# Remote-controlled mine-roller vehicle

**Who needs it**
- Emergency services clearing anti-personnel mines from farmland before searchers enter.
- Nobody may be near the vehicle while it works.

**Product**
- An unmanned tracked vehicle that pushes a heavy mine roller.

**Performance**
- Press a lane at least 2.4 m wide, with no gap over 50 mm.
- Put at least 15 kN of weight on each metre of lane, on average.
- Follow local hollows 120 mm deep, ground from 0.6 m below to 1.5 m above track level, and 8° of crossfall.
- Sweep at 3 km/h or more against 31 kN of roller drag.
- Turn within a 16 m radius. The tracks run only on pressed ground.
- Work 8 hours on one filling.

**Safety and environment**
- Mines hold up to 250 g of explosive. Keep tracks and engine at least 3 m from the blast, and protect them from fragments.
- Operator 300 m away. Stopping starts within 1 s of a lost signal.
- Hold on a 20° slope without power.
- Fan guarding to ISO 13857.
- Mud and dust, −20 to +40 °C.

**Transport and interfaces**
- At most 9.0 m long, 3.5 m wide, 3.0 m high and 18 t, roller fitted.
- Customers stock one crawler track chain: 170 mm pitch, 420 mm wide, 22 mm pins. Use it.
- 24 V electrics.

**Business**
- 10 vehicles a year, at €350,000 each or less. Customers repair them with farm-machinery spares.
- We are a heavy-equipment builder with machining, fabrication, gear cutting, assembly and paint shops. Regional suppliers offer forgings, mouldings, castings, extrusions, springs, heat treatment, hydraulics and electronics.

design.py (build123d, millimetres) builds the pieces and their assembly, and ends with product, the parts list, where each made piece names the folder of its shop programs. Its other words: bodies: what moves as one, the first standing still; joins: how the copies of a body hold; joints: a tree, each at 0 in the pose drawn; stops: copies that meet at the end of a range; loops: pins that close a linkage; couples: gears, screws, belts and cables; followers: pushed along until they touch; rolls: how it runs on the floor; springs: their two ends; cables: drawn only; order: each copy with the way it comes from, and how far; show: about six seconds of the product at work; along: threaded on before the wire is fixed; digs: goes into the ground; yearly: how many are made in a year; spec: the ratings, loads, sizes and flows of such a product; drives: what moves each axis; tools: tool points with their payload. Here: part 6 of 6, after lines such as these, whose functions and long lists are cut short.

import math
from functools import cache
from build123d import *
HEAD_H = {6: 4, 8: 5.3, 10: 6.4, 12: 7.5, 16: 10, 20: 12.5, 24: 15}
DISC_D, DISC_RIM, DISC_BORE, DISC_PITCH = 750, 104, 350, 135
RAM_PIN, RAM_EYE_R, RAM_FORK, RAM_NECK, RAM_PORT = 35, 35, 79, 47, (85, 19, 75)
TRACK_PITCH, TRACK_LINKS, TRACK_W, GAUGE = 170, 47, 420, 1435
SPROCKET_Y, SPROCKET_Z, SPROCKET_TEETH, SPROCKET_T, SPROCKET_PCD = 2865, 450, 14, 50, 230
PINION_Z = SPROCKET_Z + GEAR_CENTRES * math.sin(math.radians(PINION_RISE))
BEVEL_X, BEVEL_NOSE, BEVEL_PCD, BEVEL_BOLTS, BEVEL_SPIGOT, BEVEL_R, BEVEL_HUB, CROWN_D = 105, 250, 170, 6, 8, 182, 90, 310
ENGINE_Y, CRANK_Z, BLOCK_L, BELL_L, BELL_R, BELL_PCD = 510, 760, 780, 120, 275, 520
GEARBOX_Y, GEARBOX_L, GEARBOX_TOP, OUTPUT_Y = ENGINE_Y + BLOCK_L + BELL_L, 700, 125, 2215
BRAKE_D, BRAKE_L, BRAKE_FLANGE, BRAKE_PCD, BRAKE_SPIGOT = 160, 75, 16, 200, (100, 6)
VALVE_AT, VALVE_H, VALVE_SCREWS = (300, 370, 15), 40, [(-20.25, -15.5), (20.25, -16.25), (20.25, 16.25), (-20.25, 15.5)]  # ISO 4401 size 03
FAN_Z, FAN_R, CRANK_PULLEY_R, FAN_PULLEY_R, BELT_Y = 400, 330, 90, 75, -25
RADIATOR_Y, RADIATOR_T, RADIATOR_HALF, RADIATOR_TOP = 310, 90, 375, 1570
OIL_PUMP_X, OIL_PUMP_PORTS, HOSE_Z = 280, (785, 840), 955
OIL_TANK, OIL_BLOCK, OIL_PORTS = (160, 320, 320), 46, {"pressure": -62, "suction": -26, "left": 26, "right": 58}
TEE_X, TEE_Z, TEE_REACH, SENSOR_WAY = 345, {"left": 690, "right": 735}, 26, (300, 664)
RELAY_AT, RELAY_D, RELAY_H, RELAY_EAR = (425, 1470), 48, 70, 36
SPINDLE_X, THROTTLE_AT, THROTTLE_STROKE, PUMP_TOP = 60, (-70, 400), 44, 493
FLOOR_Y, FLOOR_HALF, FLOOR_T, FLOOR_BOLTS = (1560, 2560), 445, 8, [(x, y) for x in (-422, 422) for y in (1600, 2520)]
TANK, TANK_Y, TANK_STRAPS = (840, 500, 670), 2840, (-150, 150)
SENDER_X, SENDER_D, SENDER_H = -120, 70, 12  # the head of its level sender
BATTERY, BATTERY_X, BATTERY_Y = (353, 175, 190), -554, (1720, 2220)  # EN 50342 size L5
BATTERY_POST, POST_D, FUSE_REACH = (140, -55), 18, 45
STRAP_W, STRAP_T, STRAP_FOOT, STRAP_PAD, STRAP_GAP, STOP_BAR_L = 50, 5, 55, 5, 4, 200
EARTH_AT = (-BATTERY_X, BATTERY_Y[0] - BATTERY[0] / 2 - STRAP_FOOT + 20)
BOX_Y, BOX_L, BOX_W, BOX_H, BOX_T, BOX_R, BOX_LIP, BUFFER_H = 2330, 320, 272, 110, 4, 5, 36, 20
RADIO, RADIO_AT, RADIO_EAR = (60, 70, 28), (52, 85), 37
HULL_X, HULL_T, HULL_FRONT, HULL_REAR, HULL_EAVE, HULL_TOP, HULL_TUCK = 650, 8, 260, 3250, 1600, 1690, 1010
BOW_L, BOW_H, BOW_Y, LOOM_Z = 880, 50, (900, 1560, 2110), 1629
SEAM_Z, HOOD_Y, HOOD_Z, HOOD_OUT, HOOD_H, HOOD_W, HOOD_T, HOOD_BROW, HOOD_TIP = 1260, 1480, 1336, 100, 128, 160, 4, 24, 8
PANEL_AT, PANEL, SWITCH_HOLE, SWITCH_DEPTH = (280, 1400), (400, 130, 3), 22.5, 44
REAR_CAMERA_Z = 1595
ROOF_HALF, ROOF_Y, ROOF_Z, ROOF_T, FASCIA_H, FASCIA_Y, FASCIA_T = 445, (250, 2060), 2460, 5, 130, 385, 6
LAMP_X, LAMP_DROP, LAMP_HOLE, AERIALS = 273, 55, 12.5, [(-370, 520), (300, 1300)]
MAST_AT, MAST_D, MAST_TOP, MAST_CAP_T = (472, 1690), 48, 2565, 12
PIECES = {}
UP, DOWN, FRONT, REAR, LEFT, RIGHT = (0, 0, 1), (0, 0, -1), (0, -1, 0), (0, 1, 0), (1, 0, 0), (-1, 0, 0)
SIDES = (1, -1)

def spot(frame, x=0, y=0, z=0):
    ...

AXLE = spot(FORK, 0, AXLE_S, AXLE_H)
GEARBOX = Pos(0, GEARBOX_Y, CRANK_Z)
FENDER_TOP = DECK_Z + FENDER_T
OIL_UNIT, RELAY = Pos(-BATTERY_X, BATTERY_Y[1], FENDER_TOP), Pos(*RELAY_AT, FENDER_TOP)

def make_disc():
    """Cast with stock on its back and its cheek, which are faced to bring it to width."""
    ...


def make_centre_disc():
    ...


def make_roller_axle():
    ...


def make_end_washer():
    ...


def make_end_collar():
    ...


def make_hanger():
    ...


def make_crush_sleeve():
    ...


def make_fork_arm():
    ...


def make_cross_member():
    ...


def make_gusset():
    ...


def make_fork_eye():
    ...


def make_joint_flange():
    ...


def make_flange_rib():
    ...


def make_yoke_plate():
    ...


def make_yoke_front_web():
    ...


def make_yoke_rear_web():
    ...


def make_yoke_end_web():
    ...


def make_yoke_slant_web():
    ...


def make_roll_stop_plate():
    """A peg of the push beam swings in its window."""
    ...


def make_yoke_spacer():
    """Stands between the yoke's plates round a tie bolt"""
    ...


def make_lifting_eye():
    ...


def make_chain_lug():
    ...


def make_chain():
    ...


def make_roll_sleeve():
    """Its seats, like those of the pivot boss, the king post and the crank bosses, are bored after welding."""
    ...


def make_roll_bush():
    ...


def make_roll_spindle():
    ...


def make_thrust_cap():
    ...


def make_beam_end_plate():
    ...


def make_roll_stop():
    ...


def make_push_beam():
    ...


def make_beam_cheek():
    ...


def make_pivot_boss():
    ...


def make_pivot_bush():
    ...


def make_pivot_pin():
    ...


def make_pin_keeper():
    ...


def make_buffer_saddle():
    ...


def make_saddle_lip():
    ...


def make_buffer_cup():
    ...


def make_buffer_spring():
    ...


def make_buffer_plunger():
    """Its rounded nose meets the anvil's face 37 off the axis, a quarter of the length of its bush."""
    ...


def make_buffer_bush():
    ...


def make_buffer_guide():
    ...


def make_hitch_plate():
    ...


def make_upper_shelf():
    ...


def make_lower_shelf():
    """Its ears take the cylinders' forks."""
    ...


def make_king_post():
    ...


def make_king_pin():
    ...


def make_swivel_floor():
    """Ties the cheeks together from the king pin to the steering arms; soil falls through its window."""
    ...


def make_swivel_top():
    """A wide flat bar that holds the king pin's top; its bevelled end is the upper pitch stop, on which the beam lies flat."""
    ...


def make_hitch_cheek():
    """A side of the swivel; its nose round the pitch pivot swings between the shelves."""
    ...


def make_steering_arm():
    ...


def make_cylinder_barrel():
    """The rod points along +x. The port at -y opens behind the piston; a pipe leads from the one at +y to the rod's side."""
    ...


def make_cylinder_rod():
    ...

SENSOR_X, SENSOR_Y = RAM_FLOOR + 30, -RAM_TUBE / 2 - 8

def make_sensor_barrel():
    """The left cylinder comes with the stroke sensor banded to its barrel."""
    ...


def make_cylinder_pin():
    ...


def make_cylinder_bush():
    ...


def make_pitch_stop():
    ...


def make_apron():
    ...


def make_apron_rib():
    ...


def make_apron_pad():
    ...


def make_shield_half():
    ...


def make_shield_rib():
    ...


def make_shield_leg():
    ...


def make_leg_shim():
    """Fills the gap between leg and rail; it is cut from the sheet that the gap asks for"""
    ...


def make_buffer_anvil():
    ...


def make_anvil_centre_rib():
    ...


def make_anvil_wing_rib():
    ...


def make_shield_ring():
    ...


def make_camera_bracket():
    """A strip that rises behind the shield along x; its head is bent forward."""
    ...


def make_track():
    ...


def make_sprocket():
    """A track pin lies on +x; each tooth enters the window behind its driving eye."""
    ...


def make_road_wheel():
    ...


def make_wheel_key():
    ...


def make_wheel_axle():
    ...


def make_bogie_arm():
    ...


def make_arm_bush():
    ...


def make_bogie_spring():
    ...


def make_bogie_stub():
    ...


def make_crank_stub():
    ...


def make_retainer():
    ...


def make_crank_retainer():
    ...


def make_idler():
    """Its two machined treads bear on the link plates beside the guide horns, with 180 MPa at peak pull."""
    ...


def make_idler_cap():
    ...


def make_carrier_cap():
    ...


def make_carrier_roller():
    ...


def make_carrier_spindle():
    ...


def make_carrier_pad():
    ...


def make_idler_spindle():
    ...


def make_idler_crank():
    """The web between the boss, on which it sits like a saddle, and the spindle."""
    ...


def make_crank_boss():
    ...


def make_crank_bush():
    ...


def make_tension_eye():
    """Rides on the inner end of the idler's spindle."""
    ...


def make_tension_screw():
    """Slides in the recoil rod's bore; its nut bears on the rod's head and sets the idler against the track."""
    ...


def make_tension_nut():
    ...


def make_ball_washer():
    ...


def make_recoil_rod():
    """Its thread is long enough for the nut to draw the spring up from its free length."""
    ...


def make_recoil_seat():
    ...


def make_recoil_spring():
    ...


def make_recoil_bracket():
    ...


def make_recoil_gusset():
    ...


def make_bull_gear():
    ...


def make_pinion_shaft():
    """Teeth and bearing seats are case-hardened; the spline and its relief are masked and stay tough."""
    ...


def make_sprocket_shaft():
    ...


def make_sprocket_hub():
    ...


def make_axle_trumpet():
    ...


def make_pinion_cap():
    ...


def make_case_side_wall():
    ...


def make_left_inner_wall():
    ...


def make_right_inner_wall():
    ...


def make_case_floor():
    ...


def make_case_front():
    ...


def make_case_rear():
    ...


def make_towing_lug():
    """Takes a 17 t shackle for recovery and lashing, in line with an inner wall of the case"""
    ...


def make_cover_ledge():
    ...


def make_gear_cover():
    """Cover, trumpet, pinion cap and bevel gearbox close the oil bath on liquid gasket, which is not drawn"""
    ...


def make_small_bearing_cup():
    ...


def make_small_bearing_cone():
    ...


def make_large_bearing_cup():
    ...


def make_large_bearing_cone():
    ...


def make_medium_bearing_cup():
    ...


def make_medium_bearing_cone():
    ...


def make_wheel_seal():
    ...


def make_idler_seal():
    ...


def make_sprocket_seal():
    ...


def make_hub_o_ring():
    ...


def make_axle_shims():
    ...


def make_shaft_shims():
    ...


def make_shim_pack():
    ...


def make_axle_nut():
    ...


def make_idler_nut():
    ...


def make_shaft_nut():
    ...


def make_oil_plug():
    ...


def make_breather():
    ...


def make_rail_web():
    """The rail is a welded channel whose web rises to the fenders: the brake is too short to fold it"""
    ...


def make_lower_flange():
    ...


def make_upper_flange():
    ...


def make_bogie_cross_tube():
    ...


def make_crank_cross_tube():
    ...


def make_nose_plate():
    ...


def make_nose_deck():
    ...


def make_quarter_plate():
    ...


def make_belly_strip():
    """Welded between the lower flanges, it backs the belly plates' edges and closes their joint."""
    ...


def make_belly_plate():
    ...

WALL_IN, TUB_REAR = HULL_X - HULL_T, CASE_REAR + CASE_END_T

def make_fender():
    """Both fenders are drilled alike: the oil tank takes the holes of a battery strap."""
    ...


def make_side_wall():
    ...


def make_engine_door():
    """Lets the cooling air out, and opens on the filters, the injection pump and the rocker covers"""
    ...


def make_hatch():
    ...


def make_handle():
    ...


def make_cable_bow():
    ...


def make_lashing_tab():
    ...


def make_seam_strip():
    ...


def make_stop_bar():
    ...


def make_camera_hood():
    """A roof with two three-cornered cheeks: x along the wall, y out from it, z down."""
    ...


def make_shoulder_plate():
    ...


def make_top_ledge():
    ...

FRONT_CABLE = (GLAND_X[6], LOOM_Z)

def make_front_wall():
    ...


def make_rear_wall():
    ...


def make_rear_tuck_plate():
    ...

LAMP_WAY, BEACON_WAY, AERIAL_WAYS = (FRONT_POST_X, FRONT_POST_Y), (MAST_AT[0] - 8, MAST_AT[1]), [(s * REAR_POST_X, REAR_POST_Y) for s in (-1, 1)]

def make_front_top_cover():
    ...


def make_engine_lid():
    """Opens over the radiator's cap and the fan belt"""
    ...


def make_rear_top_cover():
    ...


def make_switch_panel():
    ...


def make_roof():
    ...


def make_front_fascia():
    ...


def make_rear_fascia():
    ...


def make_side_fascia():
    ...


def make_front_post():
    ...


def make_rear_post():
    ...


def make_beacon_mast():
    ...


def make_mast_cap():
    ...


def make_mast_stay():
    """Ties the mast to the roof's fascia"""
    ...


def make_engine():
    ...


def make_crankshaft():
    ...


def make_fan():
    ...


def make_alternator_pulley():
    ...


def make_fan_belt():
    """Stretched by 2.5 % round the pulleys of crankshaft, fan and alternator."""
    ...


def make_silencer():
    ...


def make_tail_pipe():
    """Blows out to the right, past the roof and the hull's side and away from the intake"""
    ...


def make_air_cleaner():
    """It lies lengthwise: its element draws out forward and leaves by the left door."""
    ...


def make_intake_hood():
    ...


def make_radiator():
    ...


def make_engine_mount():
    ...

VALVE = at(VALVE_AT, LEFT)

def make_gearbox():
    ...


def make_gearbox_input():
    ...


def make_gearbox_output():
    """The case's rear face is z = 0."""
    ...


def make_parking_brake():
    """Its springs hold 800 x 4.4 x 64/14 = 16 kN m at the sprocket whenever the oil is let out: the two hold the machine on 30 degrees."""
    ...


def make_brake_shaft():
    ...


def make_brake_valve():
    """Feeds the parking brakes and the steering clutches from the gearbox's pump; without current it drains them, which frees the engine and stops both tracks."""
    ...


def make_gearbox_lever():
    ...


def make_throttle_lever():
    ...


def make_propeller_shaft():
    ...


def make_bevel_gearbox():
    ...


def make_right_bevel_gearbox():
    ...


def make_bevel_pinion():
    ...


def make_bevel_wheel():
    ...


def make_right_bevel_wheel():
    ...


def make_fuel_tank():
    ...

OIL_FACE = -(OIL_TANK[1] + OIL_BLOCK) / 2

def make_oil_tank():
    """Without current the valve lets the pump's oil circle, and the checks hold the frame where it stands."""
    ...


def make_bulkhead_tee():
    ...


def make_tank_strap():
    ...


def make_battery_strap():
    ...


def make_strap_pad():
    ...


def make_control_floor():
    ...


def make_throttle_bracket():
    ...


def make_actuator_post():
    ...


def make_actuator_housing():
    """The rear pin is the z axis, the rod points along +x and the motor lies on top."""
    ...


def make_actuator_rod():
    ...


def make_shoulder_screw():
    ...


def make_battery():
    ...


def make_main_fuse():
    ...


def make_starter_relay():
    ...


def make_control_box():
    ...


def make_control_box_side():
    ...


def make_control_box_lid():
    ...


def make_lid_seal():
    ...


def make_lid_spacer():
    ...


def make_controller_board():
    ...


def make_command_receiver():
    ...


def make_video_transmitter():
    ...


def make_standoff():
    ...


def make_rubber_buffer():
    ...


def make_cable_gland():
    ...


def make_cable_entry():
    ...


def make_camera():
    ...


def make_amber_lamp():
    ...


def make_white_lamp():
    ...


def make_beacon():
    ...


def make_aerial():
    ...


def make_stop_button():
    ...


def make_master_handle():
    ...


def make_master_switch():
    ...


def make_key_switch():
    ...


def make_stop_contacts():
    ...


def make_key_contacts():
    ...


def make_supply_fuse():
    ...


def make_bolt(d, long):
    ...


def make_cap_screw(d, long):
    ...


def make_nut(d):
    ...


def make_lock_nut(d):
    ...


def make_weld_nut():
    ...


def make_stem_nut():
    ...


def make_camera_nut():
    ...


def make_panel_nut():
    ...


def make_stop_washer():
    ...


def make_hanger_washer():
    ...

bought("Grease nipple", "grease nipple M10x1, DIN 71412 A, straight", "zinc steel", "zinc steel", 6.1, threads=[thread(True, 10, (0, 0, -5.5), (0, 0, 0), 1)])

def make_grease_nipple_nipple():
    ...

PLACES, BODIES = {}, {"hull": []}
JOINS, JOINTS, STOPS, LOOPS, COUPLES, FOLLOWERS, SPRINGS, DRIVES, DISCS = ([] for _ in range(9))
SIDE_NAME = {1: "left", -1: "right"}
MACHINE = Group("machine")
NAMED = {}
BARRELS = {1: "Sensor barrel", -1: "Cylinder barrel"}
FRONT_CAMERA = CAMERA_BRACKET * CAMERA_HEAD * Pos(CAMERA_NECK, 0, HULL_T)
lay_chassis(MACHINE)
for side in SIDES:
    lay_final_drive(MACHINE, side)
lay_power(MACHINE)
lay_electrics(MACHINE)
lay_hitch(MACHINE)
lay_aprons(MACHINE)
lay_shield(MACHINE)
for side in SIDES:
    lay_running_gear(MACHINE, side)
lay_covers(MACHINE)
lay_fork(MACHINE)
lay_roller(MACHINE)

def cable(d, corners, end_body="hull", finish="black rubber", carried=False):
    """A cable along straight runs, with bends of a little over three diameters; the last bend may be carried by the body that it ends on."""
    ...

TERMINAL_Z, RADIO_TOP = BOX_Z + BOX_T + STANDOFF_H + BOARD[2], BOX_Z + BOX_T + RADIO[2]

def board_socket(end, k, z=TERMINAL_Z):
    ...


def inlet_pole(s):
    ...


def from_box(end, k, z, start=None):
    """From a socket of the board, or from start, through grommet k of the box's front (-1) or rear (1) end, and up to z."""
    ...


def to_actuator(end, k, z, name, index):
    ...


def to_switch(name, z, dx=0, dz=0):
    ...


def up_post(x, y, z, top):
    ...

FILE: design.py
def battery_post(k, s, z, back=0):
    x, y = BATTERY_X - BATTERY_POST[1], BATTERY_Y[k] + s * BATTERY_POST[0] - back
    return [(x, y, FENDER_TOP + BATTERY[2] + POST_D), (x, y, z)]


def to_gearbox(x, y, z):
    """Down to an earth point on the clutch housing."""
    return [(x, y, z), (x, y, CRANK_Z + 203)]


def from_oil_tank(port, y):
    """From a port of the tank's manifold along the left fender."""
    x = spot(OIL_UNIT).X + OIL_PORTS[port]
    return [(x, spot(OIL_UNIT).Y + OIL_FACE, HOSE_Z), (x, y, HOSE_Z)]

def to_cylinder(line, s):
    """The line that turns the frame left feeds the outer port of each cylinder: the left one's rod side and the right one's piston side."""
    (x, y, high), z, tee = RAM_PORT, TEE_Z[line], HULL_FRONT - HULL_T - TEE_REACH
    port = spot(PLACES[BARRELS[s]][0], x, s * y * (1 if line == "left" else -1), high)
    start = [(TEE_X, tee - TEE_REACH, z), (TEE_X, tee - 100, z)] if s > 0 else [(TEE_X - TEE_REACH, tee, z), (port.X, tee, z)]
    return cable(17, start + [(port.X, port.Y, z), port], f"{SIDE_NAME[s]} cylinder", carried=True)


def to_relay(x, s, z):
    """From the starter's end face to a main terminal of its relay."""
    terminal = spot(RELAY, -RELAY_D / 2 - 6, 10 * s, 42)
    return cable(7, [(290, ENGINE_Y + 785, z), (290, ENGINE_Y + 830, z), (x, terminal.Y, z), (x, terminal.Y, terminal.Z), terminal], finish=RED)


# Rails. BATTERY: two 12 V 100 Ah batteries in series, a 300 A fuse on the plus pole and the master switch, in 70 mm2 to the starter.
#        The starter relay on the fender switches the starter's solenoid (60 A to pull in) from there, in 10 mm2 behind a fuse of its own.
#        The 28 V 55 A alternator feeds the plus pole through an 80 A fuse of its own: the master switch never parts it from the batteries, and opening it drops every rail below.
#        The board hangs on the master switch through the 30 A panel fuse and its own 25 A fuse, in 4 mm2 on a 30 A plug; its minus, the batteries' minus and the hull meet on the clutch housing.
#        LOGIC: 24 V, 0.4 A (2 A fuse), for the 5 V converter and the two stop channels; none of its leads leaves the armour.
#        VIDEO: 24 V, 0.9 A, and LIGHTS: 24 V, 1.5 A (5 A fuses). Behind them each camera, the transmitter, the stroke sensor, each lamp and the beacon has a self-resetting fuse,
#        so that a lead shot through costs only its own branch.
#        SAFE: 24 V, 3.4 A (5 A fuse), through both stop relays in series and free of capacitors, for brake valve, steering valve, fuel solenoid, starter relay and main relay.
#        DRIVE: 24 V, 15 A, for the bridge drivers, through the 30 A main relay, which closes once a resistor has charged their capacitors.
#        +5V: 1 A, from the board's converter, for the controller and the receiver, and through a self-resetting fuse for potentiometers and engine sensors.
# Stop: two channels, each through one contact of the stop button, the key switch and the receiver, which the operator's stop or a lost signal opens without the controller.
#        Each holds one force-guided relay. The controller reads both channels and both relays' back contacts, and arms only after it has seen both relays open.
#        Without SAFE the brake valve drains, so that the steering clutches open and the springs put both parking brakes on, the fuel solenoid stops the engine and the bridges sleep.
# Clutch, range, left and right steering and throttle actuators (3 A each): one bridge driver of 40 milliohms, limited to 5 A, and one five-core cable each, with the potentiometer's leads.
# Brake valve (0.8 A; also dropped for every halt), both coils of the steering valve (1.25 A), fuel solenoid (1 A), starter relay (0.3 A), lamps and beacon (1.5 A): one low-side switch each.
# Engine speed, oil pressure, coolant temperature and fuel level: four inputs, one six-core cable. The stroke sensor gives the frame's yaw: one input, one cable.
# Four cameras: one cable each, 24 V and video. Receiver and transmitter: one aerial lead each.
# Long runs are tied to the cable bows, the fenders and the tank straps; ties, lugs, plugs and hose ends are not drawn
LAMP_Z, LAMP_BACK, STARTER_Z = ROOF_Z - LAMP_DROP, FASCIA_Y + 12, CRANK_Z - 30
OVER_TANK, OVER_BOWS, RED, YELLOW = FENDER_TOP + TANK[2] + STRAP_GAP + STRAP_T + 4, LOOM_Z + 21, "red plastic", "yellow plastic"
COIL, BRAKE_PORT_Y = spot(GEARBOX * VALVE, -100, 0, VALVE_H / 2), GEARBOX_Y + GEARBOX_L + 45
SENSOR_PLUG, SENSOR_RUN, STEERING_PLUG = spot(PLACES["Sensor barrel"][0], SENSOR_X + 12, SENSOR_Y, 11), (WALL_IN - 14, FENDER_TOP + 23), spot(OIL_UNIT, 0, OIL_FACE + 22, 140)
CABLES = [
    *[cable(5, from_box(-1, k, HOOD_Z - 40) + [(s * 570, BOX_Y - BOX_L / 2 - 70, HOOD_Z - 40), (s * 570, HOOD_Y, HOOD_Z - 40), (s * (HULL_X - 12), HOOD_Y, HOOD_Z - 40)])
      for s, k in ((-1, 0), (1, 8))],  # side cameras
    to_actuator(-1, 1, 1130, "range", 1),
    cable(5, from_box(-1, 2, LOOM_Z) + [(0, 700, LOOM_Z), (0, 700, CRANK_Z + 430), (0, ENGINE_Y + 260, CRANK_Z + 430)]),  # fuel solenoid
    cable(5, from_box(-1, 3, 1110) + [(0, 1335, 1110), (0, 1335, CRANK_Z + BELL_R - 30)]),  # engine sensors
    cable(5, up_post(-10, 1335, CRANK_Z + BELL_R - 30, OVER_BOWS) + up_post(SENDER_X, TANK_Y, OVER_BOWS, FENDER_TOP + TANK[2] + SENDER_H)),  # on to the tank's level sender, two cores
    to_actuator(-1, 4, LOOM_Z - 6, "throttle", 4),
    cable(5, from_box(-1, 5, 1170) + up_post(*RELAY_AT, 1170, FENDER_TOP + RELAY_H)),  # the starter relay's coil
    to_relay(355, 1, STARTER_Z - 18),  # its feed from the starter's battery stud
    to_relay(300, -1, STARTER_Z + 30),  # and its lead to the solenoid
    cable(6, from_box(-1, 6, LOOM_Z) + [(FRONT_CABLE[0], 170, LOOM_Z), spot(FRONT_CAMERA, 0, 0, -70), spot(FRONT_CAMERA, 0, 0, -12)]),  # front camera
    to_actuator(-1, 7, 1130, "clutch", 0),
    cable(5, from_box(-1, 9, 1085) + [(COIL.X, FLOOR_Y[0] - 25, 1085), (COIL.X, FLOOR_Y[0] - 25, COIL.Z), COIL]),  # brake valve
    cable(6, from_box(-1, 10, 1060) + up_post(SENSOR_RUN[0], 1950, 1060, SENSOR_RUN[1]) + [(SENSOR_RUN[0], 470, SENSOR_RUN[1])] + up_post(SENSOR_WAY[0], 470, SENSOR_RUN[1], SENSOR_WAY[1])
          + [(SENSOR_WAY[0], 150, SENSOR_WAY[1]), (SENSOR_PLUG.X, SENSOR_PLUG.Y, SENSOR_WAY[1]), SENSOR_PLUG], "left cylinder", carried=True),  # stroke sensor
    to_actuator(1, 0, 1130, "right steering", 3),
    cable(6, from_box(1, 1, LOOM_Z) + up_post(*LAMP_WAY, LOOM_Z, ROOF_Z - 25)
          + [(LAMP_X, LAMP_BACK + 90, ROOF_Z - 25), (LAMP_X - 40, LAMP_BACK + 50, LAMP_Z), (LAMP_X, LAMP_BACK, LAMP_Z)]),  # both lamps, three cores, on the side away from the exhaust
    cable(5, [(LAMP_X, LAMP_BACK, LAMP_Z), (LAMP_X - 30, LAMP_BACK + 30, LAMP_Z - 15), (-LAMP_X, LAMP_BACK + 30, LAMP_Z), (-LAMP_X, LAMP_BACK, LAMP_Z)]),  # amber lamp
    *[cable(6, from_box(1, k, LOOM_Z, (s * RADIO_AT[0], BOX_Y + RADIO_AT[1] + 15, RADIO_TOP + 8)) + up_post(*foot, LOOM_Z, ROOF_Z - 35)
            + up_post(*aerial, ROOF_Z - 35, ROOF_Z + ROOF_T - 12)) for foot, s, k, aerial in zip(AERIAL_WAYS, (-1, 1), (2, 8), AERIALS)],  # aerials
    *[cable(4, [board_socket(1, k), board_socket(1, k, RADIO_TOP + 22), *[(s * RADIO_AT[0], BOX_Y + RADIO_AT[1] - 20, RADIO_TOP + z) for z in (22, 0)]])
      for s, k in ((-1, 2), (1, 8))],  # receiver, with its stop relays, and transmitter
    cable(6, from_box(1, 3, LOOM_Z) + up_post(*BEACON_WAY, LOOM_Z, MAST_TOP - 80) + up_post(*MAST_AT, MAST_TOP - 30, MAST_TOP)),  # beacon
    cable(5, from_box(1, 4, REAR_CAMERA_Z) + [(0, HULL_REAR + HULL_T - 12, REAR_CAMERA_Z)]),  # rear camera
    cable(6, from_box(1, 5, OVER_TANK) + to_switch("Stop button", OVER_TANK, dz=12), finish=YELLOW),  # both stop channels, four cores
    cable(6, to_switch("Stop button", 0, dz=-12)[:0:-1] + to_switch("Key switch", 0, dz=-12)[1:], finish=YELLOW),  # on to the key switch, four cores
    cable(4.5, from_box(1, 6, OVER_TANK, inlet_pole(-1)) + to_switch("Supply fuse", OVER_TANK, dz=5), finish=RED),  # the board's plus
    cable(4.5, to_switch("Supply fuse", 0, dz=-5)[:0:-1] + to_switch("Master handle", 0, -24, -5)[1:], finish=RED),  # master switch to the panel fuse
    cable(4.5, from_box(1, 7, 1200, inlet_pole(1)) + to_gearbox(120, 1500, 1200)),  # the board's minus
    to_actuator(1, 9, 1130, "left steering", 2),
    cable(6, from_box(1, 10, 1080) + [(440, BOX_Y + BOX_L / 2 + 70, 1080), (440, STEERING_PLUG.Y, 1080), (STEERING_PLUG.X, STEERING_PLUG.Y, 1080), STEERING_PLUG]),  # steering valve
    cable(16, battery_post(1, 1, OVER_TANK + 12, FUSE_REACH) + [(-100, 2690, OVER_TANK + 12), (PANEL_AT[0] + 136, 2990, OVER_TANK + 24)]
          + to_switch("Master handle", OVER_TANK + 24, 16), finish=RED),  # battery plus
    cable(16, battery_post(0, 1, 1200) + battery_post(1, -1, 1200)[::-1]),  # battery link
    cable(16, battery_post(0, -1, 1200) + to_gearbox(-120, 1470, 1200)),  # battery minus
    cable(10, [(*EARTH_AT, FENDER_TOP + HEAD_H[10]), (*EARTH_AT, 1060)] + to_gearbox(120, 1455, 1060), finish="green plastic"),  # the hull's earth
    cable(16, [(290, ENGINE_Y + 785, STARTER_Z), (330, 1400, STARTER_Z), (330, 1400, 1220), (388, 2500, 1220), (388, 2500, OVER_TANK + 5)]
          + to_switch("Master handle", OVER_TANK + 5, -12), finish=RED),  # starter
    cable(10, [(-300, ENGINE_Y + 280, CRANK_Z), (-330, 1345, CRANK_Z), (-330, 1345, 1080), (-410, 1450, 1080)]
          + [(-410, BATTERY_Y[1] + BATTERY_POST[0] + FUSE_REACH, z) for z in (1080, 1220)] + battery_post(1, 1, 1220, -FUSE_REACH)[::-1], finish=RED),  # alternator
    cable(12, [(275, GEARBOX_Y + 430, CRANK_Z + 30), (275, BRAKE_PORT_Y, CRANK_Z + 30), (BEVEL_X, BRAKE_PORT_Y, CRANK_Z + 30),
               (BEVEL_X, BRAKE_PORT_Y, PINION_Z + BRAKE_D / 2)]),  # release hose, from the brake valve's port in the valve block to the left brake
    cable(12, [(s * (BEVEL_X - BRAKE_D / 2), BRAKE_PORT_Y, PINION_Z) for s in SIDES]),  # and on to the right brake
    *[cable(d, [(x, TANK_Y - TANK[1] / 2, 964), (x, 1620, 964), (x, 1620, z), (-70, 1400, z), (-70, ENGINE_Y + BLOCK_L, z)])
      for d, x, z in ((12, -330, 1225), (10, -350, 1243))],  # fuel feed and return
    *[cable(d, from_oil_tank(port, ENGINE_Y + y) + [(OIL_PUMP_X, ENGINE_Y + y, HOSE_Z)]) for port, d, y in zip(("suction", "pressure"), (28, 20), OIL_PUMP_PORTS)],  # steering pump
    *[cable(17, from_oil_tank(line, y) + up_post(TEE_X, y, HOSE_Z, z) + [(TEE_X, HULL_FRONT - HULL_T + TEE_REACH, z)]) for (line, z), y in zip(TEE_Z.items(), (560, 500))],  # valve to tees
    *[to_cylinder(line, s) for line in TEE_Z for s in SIDES],  # tees to cylinders
    cable(40, [(150, RADIATOR_Y + RADIATOR_T / 2, 1535), (130, 640, 1535), (45, 575, CRANK_Z + FAN_Z + 60)]),  # top hose
    cable(40, [(150, RADIATOR_Y + RADIATOR_T / 2, 700), (150, ENGINE_Y, 700)]),  # bottom hose
]


def driven(distance):
    """The machine after so many millimetres: the sprockets lay the track, and the ground turns the discs."""
    return {"roll": distance, "left sprocket": 360 * distance / (SPROCKET_TEETH * TRACK_PITCH), **dict.fromkeys(DISCS, math.degrees(2 * distance / DISC_D))}


def copies(name, piece):
    return [place * piece for place in PLACES[name]]


if __name__ == "__main__":
    assembly = Compound(children=[
        *copies("Disc", make_disc()),  # Disc
        *copies("Centre disc", make_centre_disc()),  # Centre disc
        *copies("Roller axle", make_roller_axle()),  # Roller axle
        *copies("End washer", make_end_washer()),  # End washer
        *copies("End collar", make_end_collar()),  # End collar
        *copies("Hanger", make_hanger()),  # Hanger
        *copies("Crush sleeve", make_crush_sleeve()),  # Crush sleeve
        *copies("Fork arm", make_fork_arm()),  # Fork arm
        *copies("Cross member", make_cross_member()),  # Cross member
        *copies("Gusset", make_gusset()),  # Gusset
        *copies("Fork eye", make_fork_eye()),  # Fork eye
        *copies("Joint flange", make_joint_flange()),  # Joint flange
        *copies("Flange rib", make_flange_rib()),  # Flange rib
        *copies("Yoke plate", make_yoke_plate()),  # Yoke plate
        *copies("Yoke front web", make_yoke_front_web()),  # Yoke front web
        *copies("Yoke rear web", make_yoke_rear_web()),  # Yoke rear web
        *copies("Yoke end web", make_yoke_end_web()),  # Yoke end web
        *copies("Yoke slant web", make_yoke_slant_web()),  # Yoke slant web
        *copies("Roll stop plate", make_roll_stop_plate()),  # Roll stop plate
        *copies("Yoke spacer", make_yoke_spacer()),  # Yoke spacer
        *copies("Lifting eye", make_lifting_eye()),  # Lifting eye
        *copies("Chain lug", make_chain_lug()),  # Chain lug
        *copies("Chain", make_chain()),  # Chain
        *copies("Roll sleeve", make_roll_sleeve()),  # Roll sleeve
        *copies("Roll bush", make_roll_bush()),  # Roll bush
        *copies("Roll spindle", make_roll_spindle()),  # Roll spindle
        *copies("Thrust cap", make_thrust_cap()),  # Thrust cap
        *copies("Beam end plate", make_beam_end_plate()),  # Beam end plate
        *copies("Roll stop", make_roll_stop()),  # Roll stop
        *copies("Push beam", make_push_beam()),  # Push beam
        *copies("Beam cheek", make_beam_cheek()),  # Beam cheek
        *copies("Pivot boss", make_pivot_boss()),  # Pivot boss
        *copies("Pivot bush", make_pivot_bush()),  # Pivot bush
        *copies("Pivot pin", make_pivot_pin()),  # Pivot pin
        *copies("Pin keeper", make_pin_keeper()),  # Pin keeper
        *copies("Buffer saddle", make_buffer_saddle()),  # Buffer saddle
        *copies("Saddle lip", make_saddle_lip()),  # Saddle lip
        *copies("Buffer cup", make_buffer_cup()),  # Buffer cup
        *copies("Buffer spring", make_buffer_spring()),  # Buffer spring
        *copies("Buffer plunger", make_buffer_plunger()),  # Buffer plunger
        *copies("Buffer bush", make_buffer_bush()),  # Buffer bush
        *copies("Buffer guide", make_buffer_guide()),  # Buffer guide
        *copies("Hitch plate", make_hitch_plate()),  # Hitch plate
        *copies("Upper shelf", make_upper_shelf()),  # Upper shelf
        *copies("Lower shelf", make_lower_shelf()),  # Lower shelf
        *copies("King post", make_king_post()),  # King post
        *copies("King pin", make_king_pin()),  # King pin
        *copies("Swivel floor", make_swivel_floor()),  # Swivel floor
        *copies("Swivel top", make_swivel_top()),  # Swivel top
        *copies("Hitch cheek", make_hitch_cheek()),  # Hitch cheek
        *copies("Steering arm", make_steering_arm()),  # Steering arm
        *copies("Cylinder barrel", make_cylinder_barrel()),  # Cylinder barrel
        *copies("Cylinder rod", make_cylinder_rod()),  # Cylinder rod
        *copies("Sensor barrel", make_sensor_barrel()),  # Sensor barrel
        *copies("Cylinder pin", make_cylinder_pin()),  # Cylinder pin
        *copies("Cylinder bush", make_cylinder_bush()),  # Cylinder bush
        *copies("Pitch stop", make_pitch_stop()),  # Pitch stop
        *copies("Apron", make_apron()),  # Apron
        *copies("Apron rib", make_apron_rib()),  # Apron rib
        *copies("Apron pad", make_apron_pad()),  # Apron pad
        *copies("Shield half", make_shield_half()),  # Shield half
        *copies("Shield rib", make_shield_rib()),  # Shield rib
        *copies("Shield leg", make_shield_leg()),  # Shield leg
        *copies("Leg shim", make_leg_shim()),  # Leg shim
        *copies("Buffer anvil", make_buffer_anvil()),  # Buffer anvil
        *copies("Anvil centre rib", make_anvil_centre_rib()),  # Anvil centre rib
        *copies("Anvil wing rib", make_anvil_wing_rib()),  # Anvil wing rib
        *copies("Shield ring", make_shield_ring()),  # Shield ring
        *copies("Camera bracket", make_camera_bracket()),  # Camera bracket
        *copies("Track", make_track()),  # Track
        *copies("Sprocket", make_sprocket()),  # Sprocket
        *copies("Road wheel", make_road_wheel()),  # Road wheel
        *copies("Wheel axle", make_wheel_axle()),  # Wheel axle
        *copies("Wheel key", make_wheel_key()),  # Wheel key
        *copies("Bogie arm", make_bogie_arm()),  # Bogie arm
        *copies("Arm bush", make_arm_bush()),  # Arm bush
        *copies("Bogie spring", make_bogie_spring()),  # Bogie spring
        *copies("Bogie stub", make_bogie_stub()),  # Bogie stub
        *copies("Crank stub", make_crank_stub()),  # Crank stub
        *copies("Retainer", make_retainer()),  # Retainer
        *copies("Crank retainer", make_crank_retainer()),  # Crank retainer
        *copies("Idler", make_idler()),  # Idler
        *copies("Idler cap", make_idler_cap()),  # Idler cap
        *copies("Carrier cap", make_carrier_cap()),  # Carrier cap
        *copies("Carrier roller", make_carrier_roller()),  # Carrier roller
        *copies("Carrier spindle", make_carrier_spindle()),  # Carrier spindle
        *copies("Carrier pad", make_carrier_pad()),  # Carrier pad
        *copies("Idler spindle", make_idler_spindle()),  # Idler spindle
        *copies("Idler crank", make_idler_crank()),  # Idler crank
        *copies("Crank boss", make_crank_boss()),  # Crank boss
        *copies("Crank bush", make_crank_bush()),  # Crank bush
        *copies("Tension eye", make_tension_eye()),  # Tension eye
        *copies("Tension screw", make_tension_screw()),  # Tension screw
        *copies("Tension nut", make_tension_nut()),  # Tension nut
        *copies("Ball washer", make_ball_washer()),  # Ball washer
        *copies("Recoil rod", make_recoil_rod()),  # Recoil rod
        *copies("Recoil seat", make_recoil_seat()),  # Recoil seat
        *copies("Recoil spring", make_recoil_spring()),  # Recoil spring
        *copies("Recoil bracket", make_recoil_bracket()),  # Recoil bracket
        *copies("Recoil gusset", make_recoil_gusset()),  # Recoil gusset
        *copies("Bull gear", make_bull_gear()),  # Bull gear
        *copies("Pinion shaft", make_pinion_shaft()),  # Pinion shaft
        *copies("Sprocket shaft", make_sprocket_shaft()),  # Sprocket shaft
        *copies("Sprocket hub", make_sprocket_hub()),  # Sprocket hub
        *copies("Axle trumpet", make_axle_trumpet()),  # Axle trumpet
        *copies("Pinion cap", make_pinion_cap()),  # Pinion cap
        *copies("Case side wall", make_case_side_wall()),  # Case side wall
        *copies("Left inner wall", make_left_inner_wall()),  # Left inner wall
        *copies("Right inner wall", make_right_inner_wall()),  # Right inner wall
        *copies("Case floor", make_case_floor()),  # Case floor
        *copies("Case front", make_case_front()),  # Case front
        *copies("Case rear", make_case_rear()),  # Case rear
        *copies("Towing lug", make_towing_lug()),  # Towing lug
        *copies("Cover ledge", make_cover_ledge()),  # Cover ledge
        *copies("Gear cover", make_gear_cover()),  # Gear cover
        *copies("Small bearing cup", make_small_bearing_cup()),  # Small bearing cup
        *copies("Small bearing cone", make_small_bearing_cone()),  # Small bearing cone
        *copies("Large bearing cup", make_large_bearing_cup()),  # Large bearing cup
        *copies("Large bearing cone", make_large_bearing_cone()),  # Large bearing cone
        *copies("Medium bearing cup", make_medium_bearing_cup()),  # Medium bearing cup
        *copies("Medium bearing cone", make_medium_bearing_cone()),  # Medium bearing cone
        *copies("Wheel seal", make_wheel_seal()),  # Wheel seal
        *copies("Idler seal", make_idler_seal()),  # Idler seal
        *copies("Sprocket seal", make_sprocket_seal()),  # Sprocket seal
        *copies("Hub O-ring", make_hub_o_ring()),  # Hub O-ring
        *copies("Axle shims", make_axle_shims()),  # Axle shims
        *copies("Shaft shims", make_shaft_shims()),  # Shaft shims
        *copies("Shim pack", make_shim_pack()),  # Shim pack
        *copies("Axle nut", make_axle_nut()),  # Axle nut
        *copies("Idler nut", make_idler_nut()),  # Idler nut
        *copies("Shaft nut", make_shaft_nut()),  # Shaft nut
        *copies("Oil plug", make_oil_plug()),  # Oil plug
        *copies("Breather", make_breather()),  # Breather
        *copies("Rail web", make_rail_web()),  # Rail web
        *copies("Lower flange", make_lower_flange()),  # Lower flange
        *copies("Upper flange", make_upper_flange()),  # Upper flange
        *copies("Bogie cross tube", make_bogie_cross_tube()),  # Bogie cross tube
        *copies("Crank cross tube", make_crank_cross_tube()),  # Crank cross tube
        *copies("Nose plate", make_nose_plate()),  # Nose plate
        *copies("Nose deck", make_nose_deck()),  # Nose deck
        *copies("Quarter plate", make_quarter_plate()),  # Quarter plate
        *copies("Belly strip", make_belly_strip()),  # Belly strip
        *copies("Belly plate", make_belly_plate()),  # Belly plate
        *copies("Fender", make_fender()),  # Fender
        *copies("Side wall", make_side_wall()),  # Side wall
        *copies("Engine door", make_engine_door()),  # Engine door
        *copies("Hatch", make_hatch()),  # Hatch
        *copies("Handle", make_handle()),  # Handle
        *copies("Cable bow", make_cable_bow()),  # Cable bow
        *copies("Lashing tab", make_lashing_tab()),  # Lashing tab
        *copies("Seam strip", make_seam_strip()),  # Seam strip
        *copies("Stop bar", make_stop_bar()),  # Stop bar
        *copies("Camera hood", make_camera_hood()),  # Camera hood
        *copies("Shoulder plate", make_shoulder_plate()),  # Shoulder plate
        *copies("Top ledge", make_top_ledge()),  # Top ledge
        *copies("Front wall", make_front_wall()),  # Front wall
        *copies("Rear wall", make_rear_wall()),  # Rear wall
        *copies("Rear tuck plate", make_rear_tuck_plate()),  # Rear tuck plate
        *copies("Front top cover", make_front_top_cover()),  # Front top cover
        *copies("Engine lid", make_engine_lid()),  # Engine lid
        *copies("Rear top cover", make_rear_top_cover()),  # Rear top cover
        *copies("Switch panel", make_switch_panel()),  # Switch panel
        *copies("Roof", make_roof()),  # Roof
        *copies("Front fascia", make_front_fascia()),  # Front fascia
        *copies("Rear fascia", make_rear_fascia()),  # Rear fascia
        *copies("Side fascia", make_side_fascia()),  # Side fascia
        *copies("Front post", make_front_post()),  # Front post
        *copies("Rear post", make_rear_post()),  # Rear post
        *copies("Beacon mast", make_beacon_mast()),  # Beacon mast
        *copies("Mast cap", make_mast_cap()),  # Mast cap
        *copies("Mast stay", make_mast_stay()),  # Mast stay
        *copies("Engine", make_engine()),  # Engine
        *copies("Crankshaft", make_crankshaft()),  # Crankshaft
        *copies("Fan", make_fan()),  # Fan
        *copies("Alternator pulley", make_alternator_pulley()),  # Alternator pulley
        *copies("Fan belt", make_fan_belt()),  # Fan belt
        *copies("Silencer", make_silencer()),  # Silencer
        *copies("Tail pipe", make_tail_pipe()),  # Tail pipe
        *copies("Air cleaner", make_air_cleaner()),  # Air cleaner
        *copies("Intake hood", make_intake_hood()),  # Intake hood
        *copies("Radiator", make_radiator()),  # Radiator
        *copies("Engine mount", make_engine_mount()),  # Engine mount
        *copies("Gearbox", make_gearbox()),  # Gearbox
        *copies("Gearbox input", make_gearbox_input()),  # Gearbox input
        *copies("Gearbox output", make_gearbox_output()),  # Gearbox output
        *copies("Parking brake", make_parking_brake()),  # Parking brake
        *copies("Brake shaft", make_brake_shaft()),  # Brake shaft
        *copies("Brake valve", make_brake_valve()),  # Brake valve
        *copies("Gearbox lever", make_gearbox_lever()),  # Gearbox lever
        *copies("Throttle lever", make_throttle_lever()),  # Throttle lever
        *copies("Propeller shaft", make_propeller_shaft()),  # Propeller shaft
        *copies("Bevel gearbox", make_bevel_gearbox()),  # Bevel gearbox
        *copies("Right bevel gearbox", make_right_bevel_gearbox()),  # Right bevel gearbox
        *copies("Bevel pinion", make_bevel_pinion()),  # Bevel pinion
        *copies("Bevel wheel", make_bevel_wheel()),  # Bevel wheel
        *copies("Right bevel wheel", make_right_bevel_wheel()),  # Right bevel wheel
        *copies("Fuel tank", make_fuel_tank()),  # Fuel tank
        *copies("Oil tank", make_oil_tank()),  # Oil tank
        *copies("Bulkhead tee", make_bulkhead_tee()),  # Bulkhead tee
        *copies("Tank strap", make_tank_strap()),  # Tank strap
        *copies("Battery strap", make_battery_strap()),  # Battery strap
        *copies("Strap pad", make_strap_pad()),  # Strap pad
        *copies("Control floor", make_control_floor()),  # Control floor
        *copies("Throttle bracket", make_throttle_bracket()),  # Throttle bracket
        *copies("Actuator post", make_actuator_post()),  # Actuator post
        *copies("Actuator housing", make_actuator_housing()),  # Actuator housing
        *copies("Actuator rod", make_actuator_rod()),  # Actuator rod
        *copies("Shoulder screw", make_shoulder_screw()),  # Shoulder screw
        *copies("Battery", make_battery()),  # Battery
        *copies("Main fuse", make_main_fuse()),  # Main fuse
        *copies("Starter relay", make_starter_relay()),  # Starter relay
        *copies("Control box", make_control_box()),  # Control box
        *copies("Control box side", make_control_box_side()),  # Control box side
        *copies("Control box lid", make_control_box_lid()),  # Control box lid
        *copies("Lid seal", make_lid_seal()),  # Lid seal
        *copies("Lid spacer", make_lid_spacer()),  # Lid spacer
        *copies("Controller board", make_controller_board()),  # Controller board
        *copies("Command receiver", make_command_receiver()),  # Command receiver
        *copies("Video transmitter", make_video_transmitter()),  # Video transmitter
        *copies("Standoff", make_standoff()),  # Standoff
        *copies("Rubber buffer", make_rubber_buffer()),  # Rubber buffer
        *copies("Cable gland", make_cable_gland()),  # Cable gland
        *copies("Cable entry", make_cable_entry()),  # Cable entry
        *copies("Camera", make_camera()),  # Camera
        *copies("Amber lamp", make_amber_lamp()),  # Amber lamp
        *copies("White lamp", make_white_lamp()),  # White lamp
        *copies("Beacon", make_beacon()),  # Beacon
        *copies("Aerial", make_aerial()),  # Aerial
        *copies("Stop button", make_stop_button()),  # Stop button
        *copies("Master handle", make_master_handle()),  # Master handle
        *copies("Master switch", make_master_switch()),  # Master switch
        *copies("Key switch", make_key_switch()),  # Key switch
        *copies("Stop contacts", make_stop_contacts()),  # Stop contacts
        *copies("Key contacts", make_key_contacts()),  # Key contacts
        *copies("Supply fuse", make_supply_fuse()),  # Supply fuse
        *copies("Weld nut", make_weld_nut()),  # Weld nut
        *copies("Stem nut", make_stem_nut()),  # Stem nut
        *copies("Camera nut", make_camera_nut()),  # Camera nut
        *copies("Panel nut", make_panel_nut()),  # Panel nut
        *copies("Stop washer", make_stop_washer()),  # Stop washer
        *copies("Hanger washer", make_hanger_washer()),  # Hanger washer
        *copies("Grease nipple", make_grease_nipple_nipple()),  # Grease nipple
        *copies("Bolt M10x35", make_bolt(10, 35)),  # Bolt M10x35
        *copies("Bolt M16x50", make_bolt(16, 50)),  # Bolt M16x50
        *copies("Bolt M16x55", make_bolt(16, 55)),  # Bolt M16x55
        *copies("Bolt M10x25", make_bolt(10, 25)),  # Bolt M10x25
        *copies("Bolt M20x80", make_bolt(20, 80)),  # Bolt M20x80
        *copies("Bolt M12x35", make_bolt(12, 35)),  # Bolt M12x35
        *copies("Bolt M16x60", make_bolt(16, 60)),  # Bolt M16x60
        *copies("Bolt M12x20", make_bolt(12, 20)),  # Bolt M12x20
        *copies("Lock nut M6", make_lock_nut(6)),  # Lock nut M6
        *copies("Cap screw M3x6", make_cap_screw(3, 6)),  # Cap screw M3x6

        *copies("Cap screw M4x6", make_cap_screw(4, 6)),  # Cap screw M4x6
        *copies("Cap screw M4x10", make_cap_screw(4, 10)),  # Cap screw M4x10
        *copies("Cap screw M4x20", make_cap_screw(4, 20)),  # Cap screw M4x20
        *copies("Cap screw M5x50", make_cap_screw(5, 50)),  # Cap screw M5x50
        *copies("Bolt M10x16", make_bolt(10, 16)),  # Bolt M10x16
        *copies("Bolt M10x12", make_bolt(10, 12)),  # Bolt M10x12
        *copies("Bolt M8x12", make_bolt(8, 12)),  # Bolt M8x12
        *copies("Bolt M24x60", make_bolt(24, 60)),  # Bolt M24x60
        *copies("Cap screw M20x35", make_cap_screw(20, 35)),  # Cap screw M20x35
        *copies("Bolt M16x35", make_bolt(16, 35)),  # Bolt M16x35
        *copies("Bolt M16x40", make_bolt(16, 40)),  # Bolt M16x40
        *copies("Bolt M12x30", make_bolt(12, 30)),  # Bolt M12x30
        *copies("Bolt M12x25", make_bolt(12, 25)),  # Bolt M12x25
        *copies("Bolt M16x45", make_bolt(16, 45)),  # Bolt M16x45
        *copies("Bolt M16x65", make_bolt(16, 65)),  # Bolt M16x65
        *copies("Lock nut M16", make_lock_nut(16)),  # Lock nut M16
        *copies("Nut M16", make_nut(16)),  # Nut M16
        *copies("Bolt M16x70", make_bolt(16, 70)),  # Bolt M16x70
        *copies("Bolt M20x220", make_bolt(20, 220)),  # Bolt M20x220
        *copies("Lock nut M20", make_lock_nut(20)),  # Lock nut M20
        *copies("Bolt M24x180", make_bolt(24, 180)),  # Bolt M24x180
        *copies("Lock nut M24", make_lock_nut(24)),  # Lock nut M24
    ])

product = {
    "name": "Remote-controlled tracked demining vehicle with disc roller",
    "yearly": 10,
    "pieces": PIECES,
    "bodies": BODIES,
    "joins": JOINS,
    "joints": JOINTS,
    "stops": STOPS,
    "loops": LOOPS,
    "couples": COUPLES,
    "followers": FOLLOWERS,
    "springs": SPRINGS,
    "drives": DRIVES,
    "tools": [{"on": "Roller axle-1", "at": list(AXLE), "payload_kg": 0}],  # the roller is all that it carries
    "rolls": {"along": list(FRONT), "wheels": []},
    "cables": CABLES,
    "order": MACHINE.steps,
    "digs": NAMED["roller"],  # the roller follows ditches and craters below the plane of the tracks
    "show": [
        {"move": {**driven(1000), "throttle": 30, "frame yaw": 8, "left steering": 30}, "light": True, "seconds": 1.1, "steady": True},
        {"move": {**driven(1900), "throttle": THROTTLE_STROKE, "frame yaw": 16, "frame pitch": 6, "frame roll": 9}, "seconds": 1.1, "steady": True},
        {"move": {**driven(2800), "frame yaw": 8, "frame pitch": 6, "frame roll": -9, "left steering": 0}, "seconds": 1.1, "steady": True},
        {"move": {**driven(3700), "frame yaw": 0, "frame pitch": 24, "frame roll": 0, "clutch": 30}, "seconds": 1.1, "steady": True},
        {"move": {**driven(4200), "frame yaw": -6, "frame pitch": 0, "throttle": 22, "clutch": 53, "right steering": 20}, "seconds": 0.8, "steady": True},
        {"move": {**driven(4400), "frame yaw": -19, "throttle": 0, "clutch": 105, "range": 50, "right steering": 45}, "seconds": 1.8, "steady": True},
    ],
    "spec": {"grams": 16000000, "volts": 24, "loads": [{"on": "Roller axle-1", "newtons": 31000, "way": list(REAR), "at": list(AXLE)}]},
}
